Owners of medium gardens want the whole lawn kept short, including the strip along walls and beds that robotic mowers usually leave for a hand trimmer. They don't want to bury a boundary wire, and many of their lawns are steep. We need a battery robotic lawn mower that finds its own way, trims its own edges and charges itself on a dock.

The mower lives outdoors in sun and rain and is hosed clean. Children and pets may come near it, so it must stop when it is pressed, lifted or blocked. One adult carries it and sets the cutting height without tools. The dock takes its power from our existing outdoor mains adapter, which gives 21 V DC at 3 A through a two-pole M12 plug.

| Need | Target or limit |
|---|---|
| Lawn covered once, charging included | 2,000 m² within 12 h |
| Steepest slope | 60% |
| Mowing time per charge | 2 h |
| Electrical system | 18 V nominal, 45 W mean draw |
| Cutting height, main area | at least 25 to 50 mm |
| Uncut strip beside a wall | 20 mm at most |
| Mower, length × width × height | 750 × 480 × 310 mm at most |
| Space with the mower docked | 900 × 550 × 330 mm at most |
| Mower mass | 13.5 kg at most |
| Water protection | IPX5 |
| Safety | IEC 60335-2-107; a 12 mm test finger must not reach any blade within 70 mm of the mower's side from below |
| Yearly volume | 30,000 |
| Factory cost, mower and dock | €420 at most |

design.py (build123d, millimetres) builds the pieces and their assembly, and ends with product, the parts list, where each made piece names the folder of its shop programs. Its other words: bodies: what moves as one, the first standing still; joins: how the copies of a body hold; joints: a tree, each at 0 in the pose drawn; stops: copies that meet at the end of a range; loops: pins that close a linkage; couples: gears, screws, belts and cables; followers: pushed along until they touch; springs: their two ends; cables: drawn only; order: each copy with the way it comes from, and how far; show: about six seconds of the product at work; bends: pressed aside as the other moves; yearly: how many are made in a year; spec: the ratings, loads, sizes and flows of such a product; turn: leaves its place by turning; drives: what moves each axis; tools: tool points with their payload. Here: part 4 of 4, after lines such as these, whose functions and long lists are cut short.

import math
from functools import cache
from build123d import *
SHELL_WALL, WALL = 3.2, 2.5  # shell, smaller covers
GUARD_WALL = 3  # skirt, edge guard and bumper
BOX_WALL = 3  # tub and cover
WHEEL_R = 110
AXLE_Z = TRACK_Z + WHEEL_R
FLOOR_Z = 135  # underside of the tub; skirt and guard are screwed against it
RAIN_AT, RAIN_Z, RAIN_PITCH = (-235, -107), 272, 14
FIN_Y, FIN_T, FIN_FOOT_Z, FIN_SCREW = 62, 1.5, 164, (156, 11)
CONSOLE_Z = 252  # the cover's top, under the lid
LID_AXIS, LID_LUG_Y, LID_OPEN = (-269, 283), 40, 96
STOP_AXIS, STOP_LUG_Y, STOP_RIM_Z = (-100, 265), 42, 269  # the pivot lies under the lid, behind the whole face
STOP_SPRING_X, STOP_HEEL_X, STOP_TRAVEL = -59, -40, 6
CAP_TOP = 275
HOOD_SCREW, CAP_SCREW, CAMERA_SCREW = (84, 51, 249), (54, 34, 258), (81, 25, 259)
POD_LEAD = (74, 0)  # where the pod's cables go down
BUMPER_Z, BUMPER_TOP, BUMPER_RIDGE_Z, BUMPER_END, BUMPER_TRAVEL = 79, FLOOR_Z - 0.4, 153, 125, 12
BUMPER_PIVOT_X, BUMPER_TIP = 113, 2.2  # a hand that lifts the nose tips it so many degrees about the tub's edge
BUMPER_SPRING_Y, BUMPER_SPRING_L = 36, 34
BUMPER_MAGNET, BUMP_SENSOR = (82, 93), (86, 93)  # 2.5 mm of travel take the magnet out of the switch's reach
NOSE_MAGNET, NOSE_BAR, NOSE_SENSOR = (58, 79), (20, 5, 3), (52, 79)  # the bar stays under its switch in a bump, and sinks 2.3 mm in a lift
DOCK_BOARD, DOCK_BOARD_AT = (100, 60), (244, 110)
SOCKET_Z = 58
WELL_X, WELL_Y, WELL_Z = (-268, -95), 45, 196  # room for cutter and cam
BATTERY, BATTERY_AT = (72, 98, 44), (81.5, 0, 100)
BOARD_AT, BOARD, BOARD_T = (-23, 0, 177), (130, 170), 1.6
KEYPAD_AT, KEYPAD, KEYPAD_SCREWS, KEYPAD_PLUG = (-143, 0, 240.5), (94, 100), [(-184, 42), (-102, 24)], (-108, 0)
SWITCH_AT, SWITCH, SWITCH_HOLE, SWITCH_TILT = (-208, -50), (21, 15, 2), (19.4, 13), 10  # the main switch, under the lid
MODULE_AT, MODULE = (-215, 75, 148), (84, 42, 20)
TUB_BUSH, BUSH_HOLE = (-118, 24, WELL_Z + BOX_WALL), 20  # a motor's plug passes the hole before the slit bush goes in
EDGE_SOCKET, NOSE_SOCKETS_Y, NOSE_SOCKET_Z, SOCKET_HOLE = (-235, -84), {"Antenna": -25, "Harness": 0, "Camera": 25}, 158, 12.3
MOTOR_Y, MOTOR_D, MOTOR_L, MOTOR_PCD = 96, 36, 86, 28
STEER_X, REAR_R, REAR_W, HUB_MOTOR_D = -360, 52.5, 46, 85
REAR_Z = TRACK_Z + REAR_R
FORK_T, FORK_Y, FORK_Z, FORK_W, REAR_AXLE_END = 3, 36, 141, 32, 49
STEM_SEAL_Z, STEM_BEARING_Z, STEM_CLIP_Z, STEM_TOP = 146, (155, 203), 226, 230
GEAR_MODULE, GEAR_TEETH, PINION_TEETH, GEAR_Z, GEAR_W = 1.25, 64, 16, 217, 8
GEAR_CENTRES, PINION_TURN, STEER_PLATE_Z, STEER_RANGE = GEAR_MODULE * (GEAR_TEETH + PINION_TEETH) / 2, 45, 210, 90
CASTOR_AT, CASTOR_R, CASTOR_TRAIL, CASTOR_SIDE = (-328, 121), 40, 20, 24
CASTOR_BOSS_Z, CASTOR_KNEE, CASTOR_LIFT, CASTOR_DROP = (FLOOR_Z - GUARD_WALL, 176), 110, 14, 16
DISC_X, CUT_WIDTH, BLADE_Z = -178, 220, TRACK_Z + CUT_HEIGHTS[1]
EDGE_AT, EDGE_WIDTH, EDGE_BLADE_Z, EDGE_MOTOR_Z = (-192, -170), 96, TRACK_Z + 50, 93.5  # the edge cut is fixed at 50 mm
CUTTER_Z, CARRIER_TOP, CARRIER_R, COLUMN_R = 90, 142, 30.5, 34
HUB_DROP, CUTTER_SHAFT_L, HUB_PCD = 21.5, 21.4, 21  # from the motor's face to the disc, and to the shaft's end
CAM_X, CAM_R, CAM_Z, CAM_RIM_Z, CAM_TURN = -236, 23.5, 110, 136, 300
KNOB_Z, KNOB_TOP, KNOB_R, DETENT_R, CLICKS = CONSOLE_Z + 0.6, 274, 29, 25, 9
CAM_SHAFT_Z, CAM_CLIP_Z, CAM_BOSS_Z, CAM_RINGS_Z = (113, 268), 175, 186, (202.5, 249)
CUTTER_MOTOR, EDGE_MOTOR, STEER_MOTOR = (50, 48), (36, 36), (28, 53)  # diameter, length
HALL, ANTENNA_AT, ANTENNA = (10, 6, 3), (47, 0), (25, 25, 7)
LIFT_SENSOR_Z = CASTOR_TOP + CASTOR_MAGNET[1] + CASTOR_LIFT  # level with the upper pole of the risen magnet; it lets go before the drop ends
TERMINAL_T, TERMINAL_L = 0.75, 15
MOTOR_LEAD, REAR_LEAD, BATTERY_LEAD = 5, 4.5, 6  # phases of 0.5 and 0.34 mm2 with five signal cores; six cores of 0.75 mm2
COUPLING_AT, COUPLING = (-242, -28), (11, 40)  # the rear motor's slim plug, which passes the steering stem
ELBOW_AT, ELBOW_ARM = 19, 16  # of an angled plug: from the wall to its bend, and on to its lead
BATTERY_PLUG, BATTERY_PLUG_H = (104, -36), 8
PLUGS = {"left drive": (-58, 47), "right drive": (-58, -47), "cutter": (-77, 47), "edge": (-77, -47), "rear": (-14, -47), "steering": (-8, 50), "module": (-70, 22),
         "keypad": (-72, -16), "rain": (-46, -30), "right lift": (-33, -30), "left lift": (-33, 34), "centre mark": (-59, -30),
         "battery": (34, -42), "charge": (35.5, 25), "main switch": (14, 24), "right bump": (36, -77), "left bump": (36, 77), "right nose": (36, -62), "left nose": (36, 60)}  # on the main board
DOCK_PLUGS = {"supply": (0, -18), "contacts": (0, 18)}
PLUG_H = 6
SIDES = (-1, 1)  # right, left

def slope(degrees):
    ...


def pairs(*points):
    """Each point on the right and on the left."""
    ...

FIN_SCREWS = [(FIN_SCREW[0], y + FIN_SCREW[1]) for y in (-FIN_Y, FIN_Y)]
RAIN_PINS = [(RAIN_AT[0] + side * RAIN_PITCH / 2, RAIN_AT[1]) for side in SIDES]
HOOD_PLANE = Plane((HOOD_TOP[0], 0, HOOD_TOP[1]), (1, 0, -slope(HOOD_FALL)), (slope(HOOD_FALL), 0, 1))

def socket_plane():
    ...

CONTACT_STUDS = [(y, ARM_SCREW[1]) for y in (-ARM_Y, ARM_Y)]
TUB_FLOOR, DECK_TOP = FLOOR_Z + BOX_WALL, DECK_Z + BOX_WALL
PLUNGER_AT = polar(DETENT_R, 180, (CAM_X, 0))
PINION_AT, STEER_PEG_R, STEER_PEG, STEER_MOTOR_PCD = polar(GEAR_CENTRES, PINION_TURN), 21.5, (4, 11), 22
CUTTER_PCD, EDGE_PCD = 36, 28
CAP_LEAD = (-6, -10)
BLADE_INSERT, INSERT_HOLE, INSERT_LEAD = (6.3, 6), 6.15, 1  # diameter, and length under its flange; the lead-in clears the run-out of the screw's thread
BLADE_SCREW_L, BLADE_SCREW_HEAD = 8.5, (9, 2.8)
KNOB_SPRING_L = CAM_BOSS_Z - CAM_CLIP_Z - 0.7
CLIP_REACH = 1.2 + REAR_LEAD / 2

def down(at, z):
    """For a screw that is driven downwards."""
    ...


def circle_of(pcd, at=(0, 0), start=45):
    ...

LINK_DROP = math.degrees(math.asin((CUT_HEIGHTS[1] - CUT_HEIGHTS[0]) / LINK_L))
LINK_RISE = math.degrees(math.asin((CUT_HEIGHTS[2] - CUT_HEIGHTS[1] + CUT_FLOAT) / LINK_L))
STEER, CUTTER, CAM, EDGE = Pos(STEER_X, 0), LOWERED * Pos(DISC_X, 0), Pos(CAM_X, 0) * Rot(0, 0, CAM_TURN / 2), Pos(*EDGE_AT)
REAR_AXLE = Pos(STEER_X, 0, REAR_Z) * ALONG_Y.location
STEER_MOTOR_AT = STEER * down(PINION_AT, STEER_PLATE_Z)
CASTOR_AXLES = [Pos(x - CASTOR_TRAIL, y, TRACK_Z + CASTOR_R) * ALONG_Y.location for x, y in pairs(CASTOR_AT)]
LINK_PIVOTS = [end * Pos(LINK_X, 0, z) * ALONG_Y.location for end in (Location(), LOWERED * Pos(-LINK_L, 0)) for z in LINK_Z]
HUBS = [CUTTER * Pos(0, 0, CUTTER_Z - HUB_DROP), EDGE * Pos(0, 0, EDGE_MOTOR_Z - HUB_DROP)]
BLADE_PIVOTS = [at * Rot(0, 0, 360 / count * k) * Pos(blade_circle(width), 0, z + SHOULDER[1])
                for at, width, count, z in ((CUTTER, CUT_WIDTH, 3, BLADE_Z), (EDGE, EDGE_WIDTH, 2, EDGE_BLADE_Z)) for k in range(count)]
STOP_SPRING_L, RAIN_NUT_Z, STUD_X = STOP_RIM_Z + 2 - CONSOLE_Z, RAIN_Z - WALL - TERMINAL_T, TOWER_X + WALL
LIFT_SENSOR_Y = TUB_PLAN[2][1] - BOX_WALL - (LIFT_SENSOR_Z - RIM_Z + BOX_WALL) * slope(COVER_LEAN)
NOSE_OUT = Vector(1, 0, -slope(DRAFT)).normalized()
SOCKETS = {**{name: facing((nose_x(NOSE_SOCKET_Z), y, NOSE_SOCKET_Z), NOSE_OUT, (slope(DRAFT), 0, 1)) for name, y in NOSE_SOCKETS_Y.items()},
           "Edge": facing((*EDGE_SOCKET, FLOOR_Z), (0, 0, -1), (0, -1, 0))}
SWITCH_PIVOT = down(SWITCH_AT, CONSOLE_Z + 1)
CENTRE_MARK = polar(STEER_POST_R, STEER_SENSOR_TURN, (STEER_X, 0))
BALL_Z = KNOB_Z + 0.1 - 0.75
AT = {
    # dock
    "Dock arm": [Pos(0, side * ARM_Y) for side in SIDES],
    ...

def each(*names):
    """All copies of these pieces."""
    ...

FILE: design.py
def share(k, of, *names):
    """The k-th of several equal shares of these pieces' copies."""
    return [copy for name in names for copy in each(name)[k * len(AT[name]) // of:(k + 1) * len(AT[name]) // of]]


def xyz(place):
    return list(place.position)


def made(folder, material, finish, **more):
    return {"folder": folder, "material": material, "finish": finish, **more}


def unit(name, grams, material, finish, **more):
    return {"bought": name, "grams": grams, "material": material, "finish": finish, **more}


def standard(name, *pieces, **more):
    return {piece: {"bought": name, **more} for piece in pieces}


def thread(d, start, end, male=False):
    return {"male": male, "d": d, "pitch": {3: 0.5, 4: 0.7, 8: 1.25, 10: 1.5, 12: 1}[d], "from": list(start), "to": list(end)}


def tapped(pcd, m, start=45):
    return [thread(m, (*p, 0), (*p, -7)) for p in circle_of(pcd, start=start)]


def hinge(name, on, moves, at, axis, **more):
    return {"name": name, "type": "hinge", "on": on, "moves": moves, "at": list(at), "axis": list(axis), **more}


def slide(name, on, moves, at, axis, limits, **more):
    return {"name": name, "type": "slide", "on": on, "moves": moves, "at": list(at), "axis": list(axis), "range": limits, **more}


def put(copies, way, travel=40, **more):
    """One step; a piece's name stands for all its copies."""
    return {"put": each(copies) if isinstance(copies, str) and copies[0] != "@" else [copies] if isinstance(copies, str) else copies, "from": list(way), "travel": travel, **more}


def first(*copies):
    return {"put": list(copies)}


def group(name, *steps):
    return {"group": name, "steps": list(steps)}


def way_points(d, *corners, on="chassis"):
    """A cable's points along straight runs, bent at over three diameters."""
    points = [Vector(p) for p in corners]
    runs = [(b - a).normalized() for a, b in zip(points, points[1:])]
    through = [(points[0], runs[0])]
    for p, a, b in zip(points[1:], runs, runs[1:]):
        reach = 3.6 * d * slope(a.get_angle(b) / 2)
        through += [(p - a * reach, a), (p + b * reach, b)]
    return [[on, [round(v, 1) for v in p], [round(v, 3) for v in run]] for p, run in through + [(points[-1], runs[-1])]]


def cable(d, *corners, on="chassis", after=(), finish="black rubber"):
    return {"d": d, "finish": finish, "through": [*after, *way_points(d, *corners, on=on)]}


def plug(name, z, dx=0):
    """The last two corners of a lead that comes down into its plug on the main board."""
    x, y = PLUGS[name]
    return (x + dx, y, z), (x + dx, y, BOARD_AT[2] + BOARD_T + PLUG_H)


def tail_of(name, reach=0):
    """Where the lead of a socket in the tub's wall begins, or a point so much further in."""
    return xyz(SOCKETS[name] * Pos(0, 0, -14 - reach))


def into(name, reach, dy=0):
    """The last two corners of a lead that ends in an angled plug."""
    return [xyz(SOCKETS[name] * Pos(ELBOW_ARM + x, -dy, ELBOW_AT)) for x in (reach, 0)]


def rolled(way):
    """The mower has backed so far off its dock."""
    wheels = {"rear wheel": REAR_R, **{f"{hand} {name}": r for hand, _ in HANDS for name, r in (("wheel", WHEEL_R), ("castor wheel", CASTOR_R))}}
    return {"travel": way, **{name: -math.degrees(way / r) for name, r in wheels.items()}}


def dock_plug(name, dy=0):
    y, z = DOCK_PLUGS[name]
    return (DOCK_BOARD_AT[0] + 24, y + dy, DOCK_BOARD_AT[1] + z), (DOCK_BOARD_AT[0] + BOARD_T + PLUG_H, y + dy, DOCK_BOARD_AT[1] + z)


ABOVE, BELOW, AHEAD, BEHIND, LEFT, RIGHT = (0, 0, 1), (0, 0, -1), (1, 0, 0), (-1, 0, 0), (0, 1, 0), (0, -1, 0)
HANDS = (("right", RIGHT), ("left", LEFT))
GREY, DARK, BLACK, NATURAL = "#8b8a8e plastic", "#4a484b plastic", "#1b1b1c plastic", "#e8e4d8 plastic"
DRIVE_MOTOR = "brushless planetary gear motor 36 mm, 18 V 30 W, 139:1, 52 rpm, with Hall sensors, 8 mm shaft with a 3 mm cross hole"
HUB_MOTOR = "geared brushless hub motor 85 mm, 18 V 15 W, 110 rpm, with Hall sensors, IP65"
STEERING_MOTOR = "planetary gear motor 28 mm, 18 V 6 W, 100:1, 60 rpm, with encoder"
MAIN_MOTOR = "brushless motor 50 mm, 18 V 50 W, 2900 rpm, with Hall sensors"
SIDE_MOTOR = "brushless motor 36 mm, 18 V 25 W, 3500 rpm, with Hall sensors, IP65"
PLUNGER = "smooth ball plunger 5 x 12, stainless, 6 to 12 N"
SHAFT_TIP = [thread(4, (0, 0, CUTTER_SHAFT_L), (0, 0, CUTTER_SHAFT_L - 10))]
MAIN_SWITCH = "sealed rocker switch 21 x 15, cut-out 19.4 x 13, for a 3 mm panel, 1-pole, 6 A, IP65"
POLES = {"Antenna": "coaxial", "Harness": "4 poles, 4 A", "Camera": "8 poles, screened", "Edge": "3 poles of 5 A and 5 for signals", "Dock": "2 poles, 5 A"}
STOP_SWING = math.degrees(math.asin(STOP_TRAVEL / (STOP_HEEL_X - STOP_AXIS[0])))
CLIP_Y, COUPLING_Z = FORK_Y - FORK_T - CLIP_REACH, WELL_Z + BOX_WALL + 1 + COUPLING[0] / 2
BACK_OFF = 240

product = {
    "name": "Robotic lawn mower with edge cutter and charging dock",
    "yearly": 30000,
    "pieces": {
        "Shell": made("shell", "ASA", GREY),
        "Tail trim": made("tail_trim", "PC", "#77767a plastic"),
        "Tail panel": made("tail_panel", "ASA", "#5f5e62 plastic"),
        "Top panel": made("top_panel", "ASA", DARK),
        "Lid": made("lid", "PC", DARK),
        "Stop button": made("stop_button", "ASA", "#b3262a plastic"),
        "Pod hood": made("pod_hood", "ASA", GREY),
        "Pod window": made("pod_window", "PC", "#141416 plastic"),
        "Pod cap": made("pod_cap", "ASA", "#9a999d plastic"),
        "Skirt": made("skirt", "PP", BLACK),
        "Edge guard": made("edge_guard", "PP", BLACK),
        "Edge base": made("edge_base", "PP-GF30", BLACK),
        "Edge comb": made("edge_comb", "PP-GF30", BLACK),
        "Bumper": made("bumper", "PP", BLACK),
        "Tub": made("tub", "ABS", BLACK),
        "Tub seal": made("tub_seal", "silicone", "grey rubber"),
        "Cover": made("cover", "ABS", BLACK),
        "Keypad film": made("keypad_film", "PET", "clear", flexible=True),
        "Battery hatch": made("hatch", "ABS", BLACK),
        "Hatch gasket": made("hatch_gasket", "foam", "black rubber"),  # closed-cell EPDM sponge
        "Battery strap": made("battery_strap", "galvanised steel DX51D", "zinc steel"),
        "Heat sink": made("heat_sink", "aluminium A380", "aluminium"),
        "Sink gasket": made("sink_gasket", "foam", "black rubber"),  # closed-cell EPDM sponge
        "Main board": made("main_board", "FR4", "green plastic"),
        "Keypad board": made("keypad_board", "FR4", "green plastic"),
        "Charging fin": made("charge_fin", "brass C260", "nickel"),
        "Axle housing top": made("axle_housing_top", "PA6-GF30", BLACK),
        "Axle housing bottom": made("axle_housing_bottom", "PA6-GF30", BLACK),
        "Motor plate": made("motor_plate", "galvanised steel DX51D", "zinc steel"),
        "Wheel shaft": made("wheel_shaft", "stainless steel 303", "stainless steel"),
        "Wheel rim": made("wheel_rim", "PP-GF30", "#c8481e plastic"),
        "Tyre": made("tyre", "TPE", "black rubber"),
        "Wheel cover": made("wheel_cover", "ASA", BLACK),
        "Steering housing": made("steering_housing", "PA6-GF30", BLACK),
        "Steering plate": made("steering_plate", "galvanised steel DX51D", "zinc steel"),
        "Steering gear": made("steering_gear", "PA6-GF30", BLACK),
        "Steering pinion": made("steering_pinion", "sintered steel", "steel"),
        "Steering stem": made("steering_stem", "stainless steel 304", "stainless steel"),
        "Fork": made("fork", "stainless steel 304", "stainless steel"),
        "Rear tyre": made("rear_tyre", "rubber EPDM", "black rubber"),
        "Castor leg": made("castor_leg", "mild steel S235", "zinc steel"),
        "Castor wheel": made("castor_wheel", "PP", BLACK),
        "Motor carrier": made("carrier", "PA6-GF30", BLACK),
        "Carrier cap": made("carrier_cap", "PA6-GF30", BLACK),
        "Cutter shield": made("shield", "PP", BLACK),
        "Link": made("link", "PA6-GF30", BLACK),
        "Link pin": made("link_pin", "cold-heading steel C10C", "zinc steel"),
        "Link bracket": made("link_bracket", "galvanised steel DX51D", "zinc steel"),
        "Height cam": made("height_cam", "acetal (POM)", NATURAL),
        "Height shaft": made("height_shaft", "stainless steel 303", "stainless steel"),
        "Height knob": made("height_knob", "ASA", "#c8481e plastic"),
        "Disc hub": made("disc_hub", "sintered stainless steel", "stainless steel"),
        "Main disc": made("main_disc", "PA6-GF30", BLACK),
        "Edge disc": made("edge_disc", "PA6-GF30", BLACK),
        "Blade": made("blade", "stainless steel 420", "stainless steel"),
        "Blade screw": made("blade_screw", "bolt steel 23MnB4", "zinc steel", threads=[thread(4, (0, 0, -0.7), (0, 0, -BLADE_SCREW_L), True)]),  # with a locking patch
        "Stop spring": made("stop_spring", "stainless steel 304", "stainless steel"),
        "Bumper spring": made("bumper_spring", "stainless steel 304", "stainless steel"),
        "Knob spring": made("knob_spring", "stainless steel 304", "stainless steel"),
        "Dock plate": made("dock_plate", "PP", "#262627 plastic"),
        "Dock tower": made("dock_tower", "ASA", "#262627 plastic"),
        "Hood panel": made("hood_panel", "PC", "#141416 plastic"),
        "Dock front": made("dock_front", "ASA", BLACK),
        "Dock arm": made("dock_arm", "ASA", "#262627 plastic"),
        "Dock contact": made("dock_contact", "phosphor bronze", "nickel", flexible=True),
        "Dock board": made("dock_board", "FR4", "green plastic"),
        "Drive motor": unit(DRIVE_MOTOR, 510, "steel", "steel", threads=tapped(MOTOR_PCD, 3)),
        "Drive motor shaft": unit(DRIVE_MOTOR, 12, "steel", "steel"),
        "Hub motor axle": unit(HUB_MOTOR, 90, "steel", "steel", threads=[thread(10, (0, 0, side * (FORK_Y - FORK_T)), (0, 0, side * REAR_AXLE_END), True) for side in SIDES]),
        "Hub motor shell": unit(HUB_MOTOR, 720, "aluminium", "black paint"),
        "Steering motor": unit(STEERING_MOTOR, 160, "steel", "steel", threads=tapped(STEER_MOTOR_PCD, 3, 0)),
        "Steering motor shaft": unit(STEERING_MOTOR, 5, "steel", "steel"),
        "Cutter motor": unit(MAIN_MOTOR, 380, "steel", "black paint", threads=tapped(CUTTER_PCD, 4)),
        "Cutter motor shaft": unit(MAIN_MOTOR, 10, "steel", "steel", threads=SHAFT_TIP),
        "Edge motor": unit(SIDE_MOTOR, 170, "steel", "black paint", threads=tapped(EDGE_PCD, 3)),
        "Edge motor shaft": unit(SIDE_MOTOR, 10, "steel", "steel", threads=SHAFT_TIP),
        "Battery": unit("lithium-ion battery pack 18 V 6 Ah, ten 18650 cells of 3.0 Ah, with protection board, thermistor and socket", 700, "ABS", "blue plastic"),
        "Battery pad": unit("self-adhesive foam pad 20 x 80 x 4.2", 1, "foam", "black foam"),
        "Thermal pad": unit("self-adhesive acrylic thermal pad 34 x 26 x 1, 3 W/mK", 2, "rubber", "grey rubber"),
        "Computer module": unit("vision and satellite positioning computer module with 4G, Wi-Fi and heat sink, 5 V 5 W", 95, "aluminium", "aluminium"),
        "Camera": unit("stereo camera module with LED light, 5 V 1 W, IP67", 28, "PC", "black plastic"),
        "Antenna": unit("satellite patch antenna 25 x 25 x 7, self-adhesive", 16, "ceramic", "white plastic"),
        "Display": unit("OLED display module 20 x 50, I2C, 3.3 V", 6, "glass", "black plastic"),
        **{name: unit(f"Hall switch sensor, potted, self-adhesive, 3.3 V, on at 10 mT, off at {off} mT, lead {lead} mm", 1, "PA6", "black plastic")
           for name, off, lead in (("Bump sensor", 7, 300), ("Steering sensor", 7, 500), ("Lift sensor", 8.5, 500))},
        "Nose sensor": unit("Hall switch sensor, potted, self-adhesive, 3.3 V, on at 46 mT, off at 40 mT, lead 150 mm", 1, "PA6", "black plastic"),
        "Nose magnet": unit("neodymium block magnet 20 x 5 x 3, N35, nickel plated", 2.3, "neodymium", "nickel"),
        "Bumper buffer": unit("self-adhesive buffer of microcellular polyurethane foam 44 x 20 x 20", 5, "foam", "black foam"),
        "Main switch": unit(MAIN_SWITCH, 4, "PA6", "black plastic"),
        "Main switch rocker": unit(MAIN_SWITCH, 1, "PA6", "black plastic"),
        **{f"{name} socket": unit(f"keyed panel socket M12 x 1 with sealing ring and lead, {poles}, IP67", 7, "PA6", "black plastic",
                                  threads=[thread(12, (0, 0, a), (0, 0, b), True) for a, b in [(0, -11)] + [(2.5, 10)] * (name in SOCKETS)]) for name, poles in POLES.items()},
        **{f"{name} plug": unit(f"keyed angled cable plug with M12 x 1 locking ring, {POLES[name]}, IP67", 6, "PA6", "black plastic", threads=[thread(12, (0, 0, 3), (0, 0, 10))])
           for name in SOCKETS},
        "Rear coupling": unit("keyed in-line plug and socket, 11 mm round, 3 poles of 5 A and 5 for signals, in a self-adhesive clip", 8, "PA6", "black plastic"),
        "Fork clip": unit("push-mount cable clip for a 5 mm hole, cable 4.5 mm", 0.3, "PA6", "black plastic"),
        "Castor bush": unit("flanged plain bush 8 x 10 x 7.5, flange 15, plastic", 0.45, "filled pa6 with solid lubricant", "dark grey plastic"),
        "Cross pin": unit("slotted spring pin ISO 8752 3 x 20, heavy duty, 6.32 kN", 0.66, "spring steel", "oiled spring steel", flexible=True),
        "Blade insert": unit("flanged brass heat-set insert M4, 6.3 x 6.8", 1.1, "brass", "brass", threads=[thread(4, (0, 0, INSERT_LEAD), (0, 0, BLADE_INSERT[1] + 0.8))]),
        "Vent membrane": unit("self-adhesive vent membrane 12 mm on a polyester backing, IP67", 0.1, "PET", "white plastic"),
        "Plunger body": unit(PLUNGER, 1.4, "stainless steel", "stainless steel"),
        "Plunger ball": unit(PLUNGER, 0.1, "hardened steel", "steel"),
        "Wheel seal": unit("rotary shaft seal 12 x 22 x 7, type A, nbr", 3, "rubber", "black rubber"),
        "Steering seal": unit("rotary shaft seal 22 x 35 x 7, type A, nbr", 6, "rubber", "black rubber"),
        "Cutter seal": unit("rotary shaft seal 8 x 16 x 7, type A, nbr", 2, "rubber", "black rubber"),
        **{name: unit("slit push-in rubber cable seal for a 20 mm hole, cable 5 mm", 3, "rubber", "black rubber") for name in ("Tub bush", "Cap bush")},
        "Stem seal": unit("slit rubber cable plug for a 12 mm bore, cable 4.5 mm", 1, "rubber", "black rubber"),
        "Axle cord": unit("silicone sealing cord 2 mm", 1.2, "silicone", "grey rubber"),
        "Hinge pin": unit("grooved pin 3 x 12, half-length grooves, stainless, ISO 8745", 0.7, "stainless steel", "stainless steel"),
        **{f"Wheel bearing {race}": unit("ball bearing 6001-2RS, 12 x 28 x 8", grams, "hardened steel", "steel") for race, grams in (("inner", 6), ("outer", 16))},
        **{f"Steering bearing {race}": unit("ball bearing 6804-2RS, 20 x 32 x 7", grams, "hardened steel", "steel") for race, grams in (("inner", 6), ("outer", 12))},
        "Steering circlip": unit("external circlip for a 20 mm shaft, 1.2 thick", 1.3, "spring steel", "blackened spring steel"),
        "Wheel washer": unit("large washer M8, 24 x 2, zinc steel, ISO 7093", 6.2, "mild steel", "zinc steel"),
        "Bumper washer": unit("large or penny washer M4, 16 x 1.2, zinc steel", 1.8, "mild steel", "zinc steel"),
        **{name: unit("insulated ring tongue for M3, 1 mm2", 0.5, "copper, tinned", "tin") for name in ("Contact terminal", "Rain terminal")},
        "Fin terminal": unit("insulated ring tongue for M4, 1 mm2", 0.6, "copper, tinned", "tin"),
        "Push-on washer": unit("push-on retaining washer for an 8 mm shaft", 0.6, "spring steel", "zinc steel"),
        **standard("TAPPING 4.2x13", "Front screw", "Bracket screw", "Axle screw", "Steering plate screw", "Guard screw", "Base screw", "Cover screw", "Shell screw", "Skirt screw"),
        **standard("TAPPING 4.2x13", "Foot screw", finish="blackened steel"),
        **standard("TAPPING 4.2x19", "Axle post screw"),
        **standard("TAPPING 3.5x9.5", "Arm screw", "Strap screw", "Panel screw", "Pod screw", "Fin screw", "Bumper screw", "Shield screw"),
        **standard("TAPPING 3.5x13", "Sink screw", "Steering housing screw", "Cap screw"),
        **standard("TAPPING 2.9x9.5", "Dock board screw", "Board screw", "Module screw", "Keypad screw", "Camera screw"),
        **standard("ISO7045 M3x6", "Drive motor screw", "Steering motor screw"),  # with a locking patch
        **standard("ISO7045 M3x8", "Disc screw", "Cam screw", "Knob screw", "Edge motor screw"),  # with a locking patch
        **standard("ISO7045 M4x8", "Hub screw"),  # with a locking patch
        **standard("ISO7045 M4x10", "Cutter motor screw"),  # with a locking patch
        **standard("ISO7045 M4x8", "Comb screw"),
        **standard("ISO7045 M3x6", "Rain pin", finish="stainless steel"),
        **standard("ISO7045 M3x12", "Contact stud"),
        **standard("ISO7045 M4x10", "Hatch screw"),
        **standard("ISO4032 M3", "Rain nut"),
        **standard("ISO10511 M3", "Contact nut"),
        **standard("DIN137 M3", "Contact washer"),
        **standard("NYLON M4", "Sealing washer"),
        **standard("ISO7040 M8", "Wheel nut", "Castor top nut", "Castor wheel nut"),
        **standard("ISO7040 M10", "Rear axle nut"),
        **standard("ISO4035 M12x1", "Socket nut", "Dock socket nut"),
        **standard("ISO7089 M4", "Hub washer"),
        **standard("DIN6799 5", "Link clip"),
        **standard("DIN6799 6", "Cam clip"),
        **standard("INSERT M4x6", "Hatch insert", "Comb insert"),
        **standard("ORING 24x3", "Axle O-ring"),
        **standard("ORING 41x2", "Steering O-ring"),
        **standard("ORING 53x2", "Carrier O-ring"),
        **standard("ORING 5.5x1.5", "Cam shaft O-ring"),
        **standard("MAGNET 6x3", "Steering magnet", "Lid magnet", "Catch magnet", "Stop magnet", "Bumper magnet"),
        **standard("MAGNET 18x10", "Castor magnet", material="neodymium N42", finish="nickel", grams=19),
    },
    "bodies": {
        "dock": each("Dock plate"),
        "chassis": each("Tub", "Hatch insert", "Hatch gasket", "Battery hatch", "Hatch screw", "Battery", "Battery pad", "Battery strap", "Strap screw", "Sink gasket", "Heat sink",
                        "Sink screw", "Thermal pad", "Main board", "Board screw", "Computer module", "Module screw", "Tub bush", "Lift sensor", "Bump sensor", "Link bracket",
                        "Bracket screw", "Axle housing top", "Axle housing bottom", "Axle O-ring", "Axle cord", "Drive motor", "Motor plate", "Drive motor screw", "Wheel bearing outer",
                        "Wheel seal", "Axle screw", "Axle post screw", "Steering housing", "Steering O-ring", "Steering housing screw", "Steering seal", "Steering bearing outer",
                        "Steering plate", "Steering plate screw", "Steering motor", "Steering motor screw", "Steering sensor", "Plunger body", "Edge guard", "Guard screw",
                        "Edge base", "Base screw", "Edge motor", "Edge motor screw", "Tub seal", "Cover", "Cover screw", "Main switch", "Vent membrane", "Comb insert", "Edge comb", "Comb screw",
                        "Keypad board", "Keypad screw", "Display", "Knob spring", "Nose sensor", "Bumper buffer", "Castor bush", "Rear coupling", "Socket nut",
                        *[f"{name} {half}" for name in SOCKETS for half in ("socket", "plug")],
                        "Keypad film", "Catch magnet", "Stop spring", "Hinge pin", "Shell", "Shell screw", "Tail trim", "Tail panel", "Top panel", "Panel screw", "Pod hood",
                        "Pod window", "Pod cap", "Pod screw", "Camera", "Camera screw", "Antenna", "Charging fin", "Fin terminal", "Fin screw", "Rain pin", "Rain terminal",
                        "Rain nut", "Skirt", "Skirt screw", "Bumper spring", "Bumper washer", "Bumper screw") + share(0, 2, "Link pin", "Link clip") + ["Cutter seal-2"],

        **{f"{hand} wheel": share(k, 2, "Drive motor shaft", "Wheel shaft", "Cross pin", "Wheel bearing inner", "Wheel rim", "Tyre", "Wheel cover", "Wheel washer", "Wheel nut")
           for k, (hand, _) in enumerate(HANDS)},
        "fork": each("Steering stem", "Fork", "Steering bearing inner", "Steering gear", "Steering magnet", "Steering circlip", "Stem seal", "Hub motor axle", "Rear axle nut", "Fork clip"),
        "pinion": each("Steering motor shaft", "Steering pinion"),
        "rear wheel": each("Hub motor shell", "Rear tyre"),
        "knob": each("Height knob", "Knob screw", "Height shaft", "Height cam", "Cam screw", "Cam clip", "Cam shaft O-ring"),
        "detent": each("Plunger ball"),
        "lower link": ["Link-1"],
        "upper link": ["Link-2"],
        "carrier": each("Motor carrier", "Cutter motor", "Cutter motor screw", "Sealing washer", "Carrier O-ring", "Carrier cap", "Cap bush", "Cap screw", "Cutter shield", "Shield screw")
        + share(1, 2, "Link pin", "Link clip") + ["Cutter seal-1"],
        "main disc": each("Cutter motor shaft", "Main disc") + share(0, 2, "Disc hub", "Hub washer", "Hub screw", "Disc screw") + each("Blade screw")[:3] + each("Blade insert")[:3],
        "edge disc": each("Edge motor shaft", "Edge disc") + share(1, 2, "Disc hub", "Hub washer", "Hub screw", "Disc screw") + each("Blade screw")[3:] + each("Blade insert")[3:],
        **{f"blade {k + 1}": [copy] for k, copy in enumerate(each("Blade"))},
        **{f"{hand} castor": share(k, 2, "Castor leg", "Castor top nut", "Castor magnet", "Castor wheel nut", "Push-on washer") for k, (hand, _) in enumerate(HANDS)},
        **{f"{hand} castor wheel": share(k, 2, "Castor wheel") for k, (hand, _) in enumerate(HANDS)},
        "lid": each("Lid", "Lid magnet"),
        "stop button": each("Stop button", "Stop magnet"),
        "bumper": each("Bumper", "Bumper magnet", "Nose magnet"),
        "rocker": each("Main switch rocker"),
    },
    "joins": [
        ["Hood panel-1", "Dock tower-1", "glue"], ["Tail trim-1", "Shell-1", "glue"], ["Tail panel-1", "Shell-1", "glue"], ["Pod window-1", "Pod hood-1", "glue"],
        ["Antenna-1", "Pod cap-1", "glue"], ["Keypad film-1", "Cover-1", "glue"], ["Display-1", "Keypad board-1", "solder"], ["Battery pad-1", "Battery strap-1", "glue"],
        ["Hatch gasket-1", "Battery hatch-1", "glue"],  # by its adhesive back
        ["Steering sensor-1", "Steering plate-1", "glue"], ["Steering magnet-1", "Steering gear-1", "glue"], ["Main switch-1", "Cover-1", "snap"],
        ["Vent membrane-1", "Cover-1", "glue"], ["Plunger body-1", "Cover-1", "glue"], ["Steering stem-1", "Fork-1", "weld"],  # TIG, from below
        ["Steering pinion-1", "Steering motor shaft-1", "glue"],  # retaining compound; the flat carries the torque
        ["Stem seal-1", "Steering stem-1", "press"], ["Rear tyre-1", "Hub motor shell-1", "glue"], ["Steering seal-1", "Steering housing-1", "press"],
        ["Cutter seal-1", "Motor carrier-1", "press"], ["Cutter seal-2", "Edge base-1", "press"], ["Steering circlip-1", "Steering stem-1", "snap"],
        *[[copy, "Tub-1", "glue"] for copy in each("Bump sensor", "Nose sensor", "Bumper buffer", "Rear coupling")],  # by their adhesive backs
        *[[copy, "Stop button-1", "glue"] for copy in each("Stop magnet")],
        *[[copy, "Fork-1", "snap"] for copy in each("Fork clip")],
        *[[copy, "Skirt-1", "press"] for copy in each("Castor bush")],
        *[[f"Cross pin-{k}", f"{shaft}-{k}", "press"] for k in (1, 2) for shaft in ("Wheel shaft", "Drive motor shaft")],
        *[[copy, "Main disc-1" if k < 3 else "Edge disc-1", "press"] for k, copy in enumerate(each("Blade insert"))],  # melted in
        *[[copy, "Edge base-1", "press"] for copy in each("Comb insert")],  # melted in
        *[[copy, "Tub-1", "press"] for copy in each("Hatch insert")],  # melted in
        *[[copy, "Bumper-1", "press"] for copy in each("Bumper magnet", "Nose magnet")],  # the tub's floor keeps them in
        *[[copy, "Cover-1", "press"] for copy in each("Hinge pin")],  # their grooves bite in the lugs
        *[[copy, "Cover-1", "glue"] for copy in each("Catch magnet", "Lift sensor")],
        *[[copy, "Lid-1", "glue"] for copy in each("Lid magnet")],
        *[[copy, "Steering housing-1", "press"] for copy in each("Steering bearing outer")],
        *[[copy, f"Castor leg-{k // 2 + 1}", "press"] for k, copy in enumerate(each("Push-on washer"))],
        *[[f"Thermal pad-{k}", f"Heat sink-{k}", "glue"] for k in (1, 2)],
        *[[f"Tyre-{k}", f"Wheel rim-{k}", "overmould"] for k in (1, 2)],
        *[[f"Wheel cover-{k}", f"Wheel rim-{k}", "snap"] for k in (1, 2)],
        *[[f"Castor magnet-{k}", f"Castor leg-{k}", "glue"] for k in (1, 2)],
    ],
    "joints": [
        slide("travel", "dock", "chassis", (0, 0, AXLE_Z), BEHIND, [0, BACK_OFF], loose=True),  # the mower drives off on its wheels and steers where it likes
        *[hinge(f"{hand} wheel", "chassis", f"{hand} wheel", xyz(AT["Tyre"][k]), LEFT) for k, (hand, _) in enumerate(HANDS)],
        hinge("steering", "chassis", "fork", (STEER_X, 0, FORK_Z), ABOVE, range=[-STEER_RANGE, STEER_RANGE]),
        hinge("steering pinion", "chassis", "pinion", xyz(STEER_MOTOR_AT), ABOVE),
        hinge("rear wheel", "fork", "rear wheel", xyz(REAR_AXLE), LEFT),
        hinge("height knob", "chassis", "knob", (CAM_X, 0, KNOB_Z), ABOVE, range=[-CAM_TURN, 0], holds_by=["Plunger ball-1", "Height knob-1"],
              after={"float": LINK_DROP + LINK_RISE}),  # the cam itself lifts the carrier as the knob turns
        slide("detent", "chassis", "detent", (*PLUNGER_AT, BALL_Z), ABOVE, [-0.85, 0]),
        hinge("float", "chassis", "lower link", xyz(LINK_PIVOTS[0]), LEFT, range=[0, LINK_DROP + LINK_RISE]),
        hinge("upper link", "chassis", "upper link", xyz(LINK_PIVOTS[1]), LEFT),
        hinge("carrier", "lower link", "carrier", xyz(LINK_PIVOTS[2]), LEFT),
        hinge("main disc", "carrier", "main disc", xyz(HUBS[0]), BELOW),
        hinge("edge disc", "chassis", "edge disc", xyz(HUBS[1]), BELOW),
        *[hinge(f"blade {k + 1}", "main disc" if k < 3 else "edge disc", f"blade {k + 1}", xyz(at), ABOVE, slack=True) for k, at in enumerate(BLADE_PIVOTS)],
        *[{"name": f"{hand} castor", "type": "turn-slide", "on": "chassis", "moves": f"{hand} castor", "at": [*pairs(CASTOR_AT)[k], FLOOR_Z], "axis": list(ABOVE),
           "range": {"slide": [-CASTOR_DROP, CASTOR_LIFT]}} for k, (hand, _) in enumerate(HANDS)],
        *[hinge(f"{hand} castor wheel", f"{hand} castor", f"{hand} castor wheel", xyz(CASTOR_AXLES[k]), LEFT) for k, (hand, _) in enumerate(HANDS)],
        hinge("lid", "chassis", "lid", (LID_AXIS[0], 0, LID_AXIS[1]), RIGHT, range=[0, LID_OPEN], holds_by="hand"),  # two pairs of magnets keep it shut
        hinge("stop button", "chassis", "stop button", (STOP_AXIS[0], 0, STOP_AXIS[1]), LEFT, range=[0, STOP_SWING]),
        hinge("main switch", "chassis", "rocker", xyz(SWITCH_PIVOT), RIGHT, range=[0, 2 * SWITCH_TILT], holds_by=["Main switch rocker-1", "Main switch-1"]),
        {"name": "bumper", "type": "turn-slide", "on": "chassis", "moves": "bumper", "at": [BUMPER_PIVOT_X, 0, BUMPER_TOP - GUARD_WALL], "axis": list(BEHIND), "about": list(RIGHT),
         "range": {"slide": [0, BUMPER_TRAVEL], "turn": [0, BUMPER_TIP]}},  # it also rocks when a corner is hit
    ],
    "loops": [{"between": ["upper link", "carrier"], "at": xyz(LINK_PIVOTS[3]), "axis": list(LEFT)}],
    "couples": [{"follows": "steering pinion", "drive": "steering", "ratio": -GEAR_TEETH / PINION_TEETH, "between": ["Steering pinion-1", "Steering gear-1"]}],
    "followers": [{"joint": "detent", "between": ["Plunger ball-1", "Height knob-1"], "toward": 1},
                  *[{"joint": f"{hand} castor.slide", "between": [f"Castor wheel-{k + 1}", "Dock plate-1"], "toward": -1} for k, (hand, _) in enumerate(HANDS)]],
    "stops": [{"joint": "height knob", "at": at, "between": ["Height knob-1", "Cover-1"]} for at in (-CAM_TURN, 0)]
    + [{"joint": "float", "at": 0, "between": ["Motor carrier-1", "Height cam-1"]}]  # its weight lays the carrier on the cam, wherever the knob is set
    + [{"joint": "lid", "at": at, "between": ["Lid-1", "Cover-1"]} for at in (0, LID_OPEN)]
    + [{"joint": "stop button", "at": at, "between": ["Stop button-1", "Cover-1"]} for at in (0, STOP_SWING)]
    + [{"joint": "bumper.slide", "at": at, "between": ["Bumper-1", "Tub-1"]} for at in (0, BUMPER_TRAVEL)]
    + [{"joint": "bumper.turn", "at": at, "between": ["Bumper-1", other]} for at, other in ((0, "Tub-1"), (BUMPER_TIP, "Bumper washer-1"))],
    "bends": [*[[f"Dock contact-{k}", f"Charging fin-{k}"] for k in (1, 2)], ["Bumper buffer-1", "Bumper-1"]],
    "springs": [{"copy": "Stop spring-1", "from": ["chassis", [STOP_SPRING_X, 0, CONSOLE_Z]], "to": ["stop button", [STOP_SPRING_X, 0, CONSOLE_Z + STOP_SPRING_L]]},
                {"copy": "Knob spring-1", "from": ["knob", [CAM_X, 0, CAM_BOSS_Z - KNOB_SPRING_L]], "to": ["chassis", [CAM_X, 0, CAM_BOSS_Z]]},
                *[{"copy": copy, "from": ["chassis", xyz(at)], "to": ["bumper", xyz(at * Pos(0, 0, BUMPER_SPRING_L))]} for copy, at in zip(each("Bumper spring"), AT["Bumper spring"])]],
    "drives": [
        *[{"joint": f"{hand} wheel", "by": [f"Drive motor-{k + 1}", f"Drive motor shaft-{k + 1}"], "rated": 4.5, "peak": 8, "speed": 312} for k, (hand, _) in enumerate(HANDS)],
        {"joint": "rear wheel", "by": ["Hub motor axle-1", "Hub motor shell-1"], "rated": 1.3, "peak": 2.6, "speed": 660},
        {"joint": "steering", "by": ["Steering motor-1", "Steering motor shaft-1"], "rated": 2.2, "peak": 4, "speed": 90},
        {"joint": "main disc", "by": ["Cutter motor-1", "Cutter motor shaft-1"], "rated": 0.15, "peak": 0.28, "speed": 17400},
        {"joint": "edge disc", "by": ["Edge motor-1", "Edge motor shaft-1"], "rated": 0.068, "peak": 0.14, "speed": 21000},
    ],
    "tools": [{"on": "Main disc-1", "at": xyz(CUTTER * Pos(0, 0, BLADE_Z)), "payload_kg": 0}, {"on": "Edge disc-1", "at": [*EDGE_AT, EDGE_BLADE_Z], "payload_kg": 0}],
    # Electrics. Rails:
    #   charge    21 V 3 A from the mains charger: dock socket, dock board (fuse, switch), contacts, fins, harness plug; on the main board a fuse, a switch, a shunt and a diode.
    #             The controller opens that switch when the current has tapered off, and while the pack is under 0 or over 45 deg C
    #   battery   18 V (15 to 21), 15 A fuse; the pack's lead also carries its thermistor
    #   switched  the battery or the charge rail, each through a diode, behind a 2 A fuse and the main switch: converter, relay coil, and 50 ohms that precharge the drives' rail
    #             and keep their brakes alive. On the dock the controller thus runs with a flat pack, and can close the charge switch
    #   drives    the battery rail behind relay K1, 14 A at most, read back by the controller. K1 holds only while both Hall switches see their magnets on the stop button:
    #             a press, a lost magnet or a broken lead drops it and sets the brakes
    #   5 V 3 A   step-down converter, for computer module, camera and motor Hall sensors; 3.3 V 0.3 A for controller, keypad, encoder and magnetic switches
    # Loads, each on its own lead to the plug of its name:
    #   right and left drive 4.1 A peak, cutter 5 A (2.7 A rated), edge 2.8 A, rear 2.4 A: three phases and three Hall sensors each,
    #   on an L6235 driver (2.8 A lasting, 5.6 A peak) that also brakes by shorting
    #   steering 1 A peak on a DRV8871 bridge, with its encoder; centre mark, rain pins, and both lift (tail), nose (lift) and bump switches on inputs of the controller
    #   keypad: keys, display and both stop channels; module: 5 V and serial link; camera and antenna go to the module
    # The shell's leads and the edge motor's are plugged into sealed sockets on the outside of the shut tub; the cover's leads have loops, so that it can stand beside the tub.
    "cables": [
        cable(BATTERY_LEAD, (*BATTERY_PLUG, BATTERY_AT[2] + BATTERY[2] + BATTERY_PLUG_H), (*BATTERY_PLUG, 176), (BATTERY_PLUG[0], 44, 176), (66, 74, 180), (34, 46, 206.5),
              *plug("battery", 206.5)),  # its loop lets the pack come out through the hatch to be unplugged
        # shell
        *[cable(2, (x, y - side * TERMINAL_L, FIN_FOOT_Z - 2.2), (x, side * 24, FIN_FOOT_Z - 2.2), (153, side * 18, 183), *into("Harness", 10, side * 1.2), finish=colour)
          for (x, y), side, colour in zip(FIN_SCREWS, SIDES, ("black rubber", "red rubber"))],
        *[cable(1.5, (x, y + TERMINAL_L, RAIN_Z - WALL - 2.2), (x, side - 76, RAIN_Z - WALL - 2.2), (-190, side - 76, 254), (-32, side - 76, 254), (15, side - 60, 228), (66, side - 40, 202),
                (127, side - 10, 202), *into("Harness", 14, side * 2.6)) for (x, y), side in zip(RAIN_PINS, SIDES)],
        cable(2.5, (CAMERA_SCREW[0] + 5, 2, 251), (POD_LEAD[0], 2, 251), (POD_LEAD[0], 2, 203), (127, 20, 202), *into("Camera", 13)),
        cable(1.5, (56, -3, CAP_TOP - 2 - ANTENNA[2]), (56, -3, 257), (71, -3, 257), (71, -3, 205), (127, -20, 202), *into("Antenna", 13)),
        # from the sockets in the tub's nose
        cable(4, tail_of("Harness"), tail_of("Harness", 28), (66, 6, 188), (50, 10, 199.2), *plug("charge", 199.2)),
        cable(2, tail_of("Harness"), tail_of("Harness", 22), (50, -22, 198), (-30, -22, 200), *plug("rain", 200)),
        cable(2.5, tail_of("Camera"), tail_of("Camera", 20), (56, 86, 190), (0, 93, 206), (-120, 93, 194), (-155, 78, 155), (MODULE_AT[0] + 31, 78, 155)),
        cable(1.5, tail_of("Antenna"), tail_of("Antenna", 16), (90, 60, 164), (58, 90, 192), (-2, 97, 210), (-122, 97, 198), (-157, 83, 155), (MODULE_AT[0] + 31, 83, 155)),
        # motors
        *[cable(MOTOR_LEAD, (0, side * (MOTOR_Y - MOTOR_L - MOTOR_LEAD / 2), AXLE_Z), (0, side * 4, 150), (0, side * 4, 214), *plug(f"{hand} drive", 214))
          for side, (hand, _) in zip(SIDES, HANDS)],
        cable(MOTOR_LEAD, (*TUB_BUSH[:2], WELL_Z - 2), (*TUB_BUSH[:2], 222), *plug("cutter", 222),
              after=[["carrier", xyz(CUTTER * down(CAP_LEAD, z)), list(ABOVE)] for z in (CUTTER_Z + CUTTER_MOTOR[1], CARRIER_TOP + 5)]),
        cable(MOTOR_LEAD, (EDGE_AT[0], EDGE_AT[1] + EDGE_MOTOR[0] / 2, FLOOR_Z - ELBOW_AT), (EDGE_AT[0], -128, FLOOR_Z - ELBOW_AT), *into("Edge", 28)),
        cable(MOTOR_LEAD, tail_of("Edge"), (*EDGE_SOCKET, 206), (-110, -70, 206), *plug("edge", 206)),
        cable(REAR_LEAD, (STEER_X, 0, STEM_TOP - 20), (STEER_X, 0, 245.5), (-318, -20, 245.5), (-290, COUPLING_AT[1], COUPLING_Z), (COUPLING_AT[0] - COUPLING[1] / 2, COUPLING_AT[1], COUPLING_Z),
              after=way_points(REAR_LEAD, (STEER_X, CLIP_Y, REAR_Z + 7.5), (STEER_X, CLIP_Y, 134), (STEER_X, -3, 134), (STEER_X, -3, 160), on="fork")),
        cable(REAR_LEAD, (COUPLING_AT[0] + COUPLING[1] / 2, COUPLING_AT[1], COUPLING_Z), (-150, COUPLING_AT[1], COUPLING_Z), (-110, -38, 222), *plug("rear", 222)),
        cable(3, (STEER_X + PINION_AT[0], PINION_AT[1] + STEER_MOTOR[0] / 2, 166), (STEER_X + PINION_AT[0], 72, 166), (-280, 62, 216), (-40, 62, 216), *plug("steering", 212)),
        # switches and sensors in the tub
        cable(2, (CENTRE_MARK[0], CENTRE_MARK[1] - HALL[1] / 2, 213.5), (CENTRE_MARK[0], -62, 213.5), (-280, -44, 210), *plug("centre mark", 210)),
        *[cable(2, (*p, TUB_FLOOR + HALL[2]), (*p, 176), (52, side * 80, 196), *plug(f"{hand} bump", 196)) for p, side, (hand, _) in zip(pairs(BUMP_SENSOR), SIDES, HANDS)],
        *[cable(2, (*p, TUB_FLOOR + HALL[2]), (*p, 193), *plug(f"{hand} nose", 193)) for p, (hand, _) in zip(pairs(NOSE_SENSOR), HANDS)],
        cable(3, (MODULE_AT[0] + 31, 62, 155), (-150, 62, 155), (-112, 58, 192), (-92, 34, 208), *plug("module", 208)),
        # cover
        *[cable(2, (CASTOR_AT[0] + HALL[0] / 2, side * (LIFT_SENSOR_Y - 1.5), LIFT_SENSOR_Z), (-305, side * (LIFT_SENSOR_Y - 1.5), LIFT_SENSOR_Z), (-305, side * 92, 156), (-275, side * 92, 156),
                (-275, side * 76, 203), (-100, side * 56, 203), (-60, side * 38, 200), *plug(f"{hand} lift", 200)) for side, (hand, _) in zip(SIDES, HANDS)],
        cable(4, (*KEYPAD_PLUG, KEYPAD_AT[2] - PLUG_H), (*KEYPAD_PLUG, 218), (-200, 12, 218), (-200, -20, 218), *plug("keypad", 218)),
        cable(3.5, (*SWITCH_AT, CONSOLE_Z - 20), (*SWITCH_AT, 216), (-204, -62, 190), (-204, -62, 152), (-170, -62, 152), (-170, -62, 229), (-30, 22, 229), *plug("main switch", 208)),
        # dock
        *[cable(2, (286, side * 1.5, SOCKET_Z), (268, side * 1.5, SOCKET_Z), *dock_plug("supply", side * 2), on="dock") for side in SIDES],
        *[cable(2, (STUD_X + 2.2, y, z - TERMINAL_L), (STUD_X + 2.2, y, 152), (268, y / 2, 152), *dock_plug("contacts", side * 2), on="dock") for (y, z), side in zip(CONTACT_STUDS, SIDES)],
    ],
    "order": [
        first("Dock plate-1"),
        group("front", first("Dock front-1"), put("Dock arm", BEHIND), put("Arm screw", BEHIND, 15), {"put": each("Dock contact"), "path": [[-10, 0, 0], [0, 0, -60]]}, put("Contact stud", BEHIND, 15),
              put("Contact terminal", AHEAD), put("Contact washer", AHEAD), put("Contact nut", AHEAD), put("Dock board", AHEAD), put("Dock board screw", AHEAD)),
        put("@front", ABOVE), put("Front screw", ABOVE),
        group("tower", first("Dock tower-1"), put("Hood panel", HOOD_PLANE.z_dir), put("Dock socket", socket_plane().z_dir), put("Dock socket nut", -socket_plane().z_dir)),
        put("@tower", ABOVE, 260), put("Foot screw", ABOVE),
        group("mower",
              first("Tub-1"), put("Hatch insert", BELOW), put("Sink gasket", ABOVE), put("Heat sink", ABOVE, 60), put("Sink screw", ABOVE),
              *[step for k, (name, at) in enumerate(SOCKETS.items()) for step in (put(f"{name} socket", Plane(at).z_dir), put([f"Socket nut-{k + 1}"], -Plane(at).z_dir, 20))],
              put(each("Bump sensor", "Nose sensor"), ABOVE, 60), put("Link bracket", BELOW, 80), put("Bracket screw", BELOW, 80),
              group("axle", first("Axle housing top-1"), put("Axle O-ring", ABOVE),
                    *[step for k, (hand, out) in enumerate(HANDS) for step in (
                        group(f"{hand} shaft", first(f"Wheel shaft-{k + 1}"), put([f"Wheel bearing inner-{2 * k + 1}", f"Wheel bearing outer-{2 * k + 1}"], -Vector(out)),
                              put([f"Wheel bearing inner-{2 * k + 2}", f"Wheel bearing outer-{2 * k + 2}"], out, 70), put([f"Wheel seal-{k + 1}"], out, 60)),
                        group(f"{hand} drive", first(f"Drive motor-{k + 1}", f"Drive motor shaft-{k + 1}"), put([f"Motor plate-{k + 1}"], out), put(share(k, 2, "Drive motor screw"), out),
                              put(f"@{hand} shaft", out), put([f"Cross pin-{k + 1}"], Plane(AT["Cross pin"][k]).z_dir)),
                        put(f"@{hand} drive", BELOW, 60))],
                    put("Axle cord", BELOW), put("Axle housing bottom", BELOW), put("Axle screw", BELOW)),
              put("@axle", BELOW, 90), put("Axle post screw", BELOW),
              group("column", first("Steering housing-1"), put(["Steering bearing inner-1", "Steering bearing outer-1"], BELOW), put("Steering seal", BELOW), put("Steering O-ring", BELOW),
                    put(["Steering bearing inner-2", "Steering bearing outer-2"], ABOVE)),
              put("@column", ABOVE, 70), put("Steering housing screw", ABOVE, 70),
              group("steering drive", first("Steering plate-1"), put(["Steering motor-1", "Steering motor shaft-1"], BELOW), put("Steering motor screw", ABOVE), put("Steering pinion", ABOVE),
                    put("Steering sensor", ABOVE)),
              put("@steering drive", ABOVE, 70), put("Steering plate screw", ABOVE),
              group("rear wheel", first("Hub motor axle-1", "Hub motor shell-1"), put("Rear tyre", LEFT, 70)),
              group("fork", first("Fork-1"), put("Steering stem", ABOVE), put("Fork clip", RIGHT, 15), put("@rear wheel", BELOW, 80), put(["Rear axle nut-1"], RIGHT), put(["Rear axle nut-2"], LEFT)),
              put("@fork", BELOW, 110),
              group("gear", first("Steering gear-1"), put("Steering magnet", BELOW)), put("@gear", ABOVE), put("Steering circlip", ABOVE), put("Stem seal", ABOVE), put("Rear coupling", ABOVE),
              group("cutter", first("Motor carrier-1"), put(["Cutter seal-1"], BELOW), put(["Cutter motor-1", "Cutter motor shaft-1"], ABOVE, 90), put("Sealing washer", BELOW), put("Cutter motor screw", BELOW),
                    put("Carrier O-ring", ABOVE), group("cap", first("Carrier cap-1"), put("Cap bush", ABOVE)), put("@cap", ABOVE), put("Cap screw", ABOVE),
                    put("Link", AHEAD), put(share(1, 2, "Link pin"), RIGHT, 80), put(share(1, 2, "Link clip"), ABOVE, 10)),
              put("@cutter", BELOW, 90), put(share(0, 2, "Link pin"), RIGHT, 80), put(share(0, 2, "Link clip"), ABOVE, 10), put("Tub bush", ABOVE),
              group("cam", first("Height shaft-1"), put("Cam clip", LEFT), put("Knob spring", ABOVE, 100), put("Cam shaft O-ring", ABOVE, 80), put("Height cam", BELOW, 60), put("Cam screw", BELOW)),
              put("@cam", BELOW, 180),
              group("strap", first("Battery strap-1"), put("Battery pad", BELOW)), put("@strap", ABOVE, 60), put("Strap screw", ABOVE, 60),
              put("Thermal pad", ABOVE), put("Main board", ABOVE), put("Board screw", ABOVE), put("Computer module", ABOVE, 60), put("Module screw", ABOVE, 60), put("Tub seal", ABOVE),
              group("keypad", first("Keypad board-1"), put("Display", ABOVE)),
              group("lid", first("Lid-1"), put("Lid magnet", BELOW)),
              group("button", first("Stop button-1"), put("Stop magnet", ABOVE)),
              group("cover", first("Cover-1"), put("Vent membrane", ABOVE), put(each("Main switch", "Main switch rocker"), ABOVE),
                    *[put([f"Lift sensor-{k + 1}"], way, 20) for k, way in enumerate((LEFT, RIGHT))],
                    put("@keypad", BELOW, 80), put("Keypad screw", BELOW, 80), put("Keypad film", ABOVE), put("Catch magnet", ABOVE),
                    put(["Plunger body-1", "Plunger ball-1"], ABOVE), put("Stop spring", ABOVE), put("@button", ABOVE), put(["Hinge pin-3"], RIGHT, 15), put(["Hinge pin-4"], LEFT, 15)),
              put("@cover", ABOVE, 100), put("Cover screw", ABOVE, 20), put("Height knob", ABOVE), put("Knob screw", ABOVE),
              put("@lid", ABOVE), put(["Hinge pin-1"], RIGHT, 15), put(["Hinge pin-2"], LEFT, 15),
              put("Battery", BELOW, 70), group("hatch", first("Battery hatch-1"), put("Hatch gasket", ABOVE)), put("@hatch", BELOW), put("Hatch screw", BELOW),
              group("pod", first("Pod hood-1"), put("Camera", BELOW), put("Camera screw", BELOW), put("Pod window", BELOW, 60)),
              group("antenna", first("Pod cap-1"), put("Antenna", BELOW)),
              group("panel", first("Top panel-1"), put("@antenna", ABOVE), put("@pod", ABOVE, 60), put("Pod screw", BELOW)),
              group("shell", first("Shell-1"), put("Tail trim", BEHIND), put("Tail panel", AHEAD), put("Charging fin", BELOW, 60), put("Fin terminal", BELOW), put("Fin screw", BELOW),
                    put("Rain pin", ABOVE), put("Rain terminal", BELOW), put("Rain nut", BELOW), put("@panel", ABOVE), put("Panel screw", BELOW)),
              put("@shell", ABOVE, 180), put("Shell screw", BELOW, 80),
              *[{"put": each(f"{name} plug"), "path": [list(NOSE_OUT * 9), [0, 0, -100]]} for name in NOSE_SOCKETS_Y],
              *[group(f"{hand} castor", first(f"Castor leg-{k + 1}"), put([f"Push-on washer-{2 * k + 1}"], ABOVE, 100), put([f"Push-on washer-{2 * k + 2}"], RIGHT),
                      put([f"Castor wheel-{k + 1}"], RIGHT), put([f"Castor wheel nut-{k + 1}"], RIGHT)) for k, (hand, _) in enumerate(HANDS)],
              group("skirt", first("Skirt-1"), put(each("Castor bush")[::2], BELOW), put(each("Castor bush")[1::2], ABOVE), *[put(f"@{hand} castor", BELOW, 100) for hand, _ in HANDS],
                    put("Castor top nut", ABOVE), put("Castor magnet", ABOVE)),
              put("@skirt", BELOW, 170), put("Skirt screw", BELOW, 130),
              group("bumper", first("Bumper-1"), put(each("Bumper magnet", "Nose magnet"), ABOVE), put("Bumper spring", BEHIND)),
              put("@bumper", BELOW, 80), put("Bumper washer", BELOW), put("Bumper screw", BELOW), put("Bumper buffer", BELOW, 60),
              *[step for k, (hand, out) in enumerate(HANDS) for step in (
                  group(f"{hand} wheel", first(f"Wheel rim-{k + 1}"), put([f"Tyre-{k + 1}"], out, 50)), put(f"@{hand} wheel", out, 60), put([f"Wheel washer-{k + 1}"], out),
                  put([f"Wheel nut-{k + 1}"], out), put([f"Wheel cover-{k + 1}"], out))],
              put("Edge guard", BELOW, 160), put("Guard screw", BELOW, 130),
              group("edge cutter", first("Edge base-1"), put("Comb insert", BELOW), put(["Cutter seal-2"], BELOW), put(["Edge motor-1", "Edge motor shaft-1"], ABOVE), put("Edge motor screw", BELOW)),
              put("@edge cutter", BELOW, 130), put("Base screw", BELOW, 110), put("Edge plug", BELOW, 70), put("Cutter shield", BELOW, 80), put("Shield screw", BELOW, 70),
              put("Disc hub", BELOW), put("Hub washer", BELOW), put("Hub screw", BELOW),
              *[step for k, (name, blades) in enumerate((("Main disc", slice(0, 3)), ("Edge disc", slice(3, 5)))) for step in (
                  group(name, first(f"{name}-1"), put(each("Blade insert")[blades], ABOVE), put(each("Blade")[blades], BELOW), put(each("Blade screw")[blades], BELOW)),
                  put(f"@{name}", BELOW), put(share(k, 2, "Disc screw"), BELOW))],
              put("Edge comb", BELOW), put("Comb screw", BELOW)),
        put("@mower", BEHIND, 700),
    ],
    "show": [
        {"move": {"lid": 90}, "seconds": 0.7},
        {"move": {"height knob": -CAM_TURN / 2, "float": LINK_DROP}, "seconds": 0.7},
        {"move": {"lid": 0}, "seconds": 0.6},
        {"move": rolled(BACK_OFF), "seconds": 1.5},
        {"move": {"steering": 60, "main disc": 720, "edge disc": 900}, "seconds": 0.8, "steady": True},
        {"move": {"steering": 0, "main disc": 1440, "edge disc": 1800}, "seconds": 0.8, "steady": True},
        {"move": {**rolled(0), "main disc": 2880, "edge disc": 3600}, "seconds": 1.5},
    ],
    "spec": {"grams": 12000 + 2200,
             "volts": 18, "watts": 45, "ip": 5, "run_hours": 2,
             "loads": [{"joint": "right wheel", "newton_metres": 8}, {"joint": "left wheel", "newton_metres": 8}, {"joint": "steering", "newton_metres": 4}]},
}
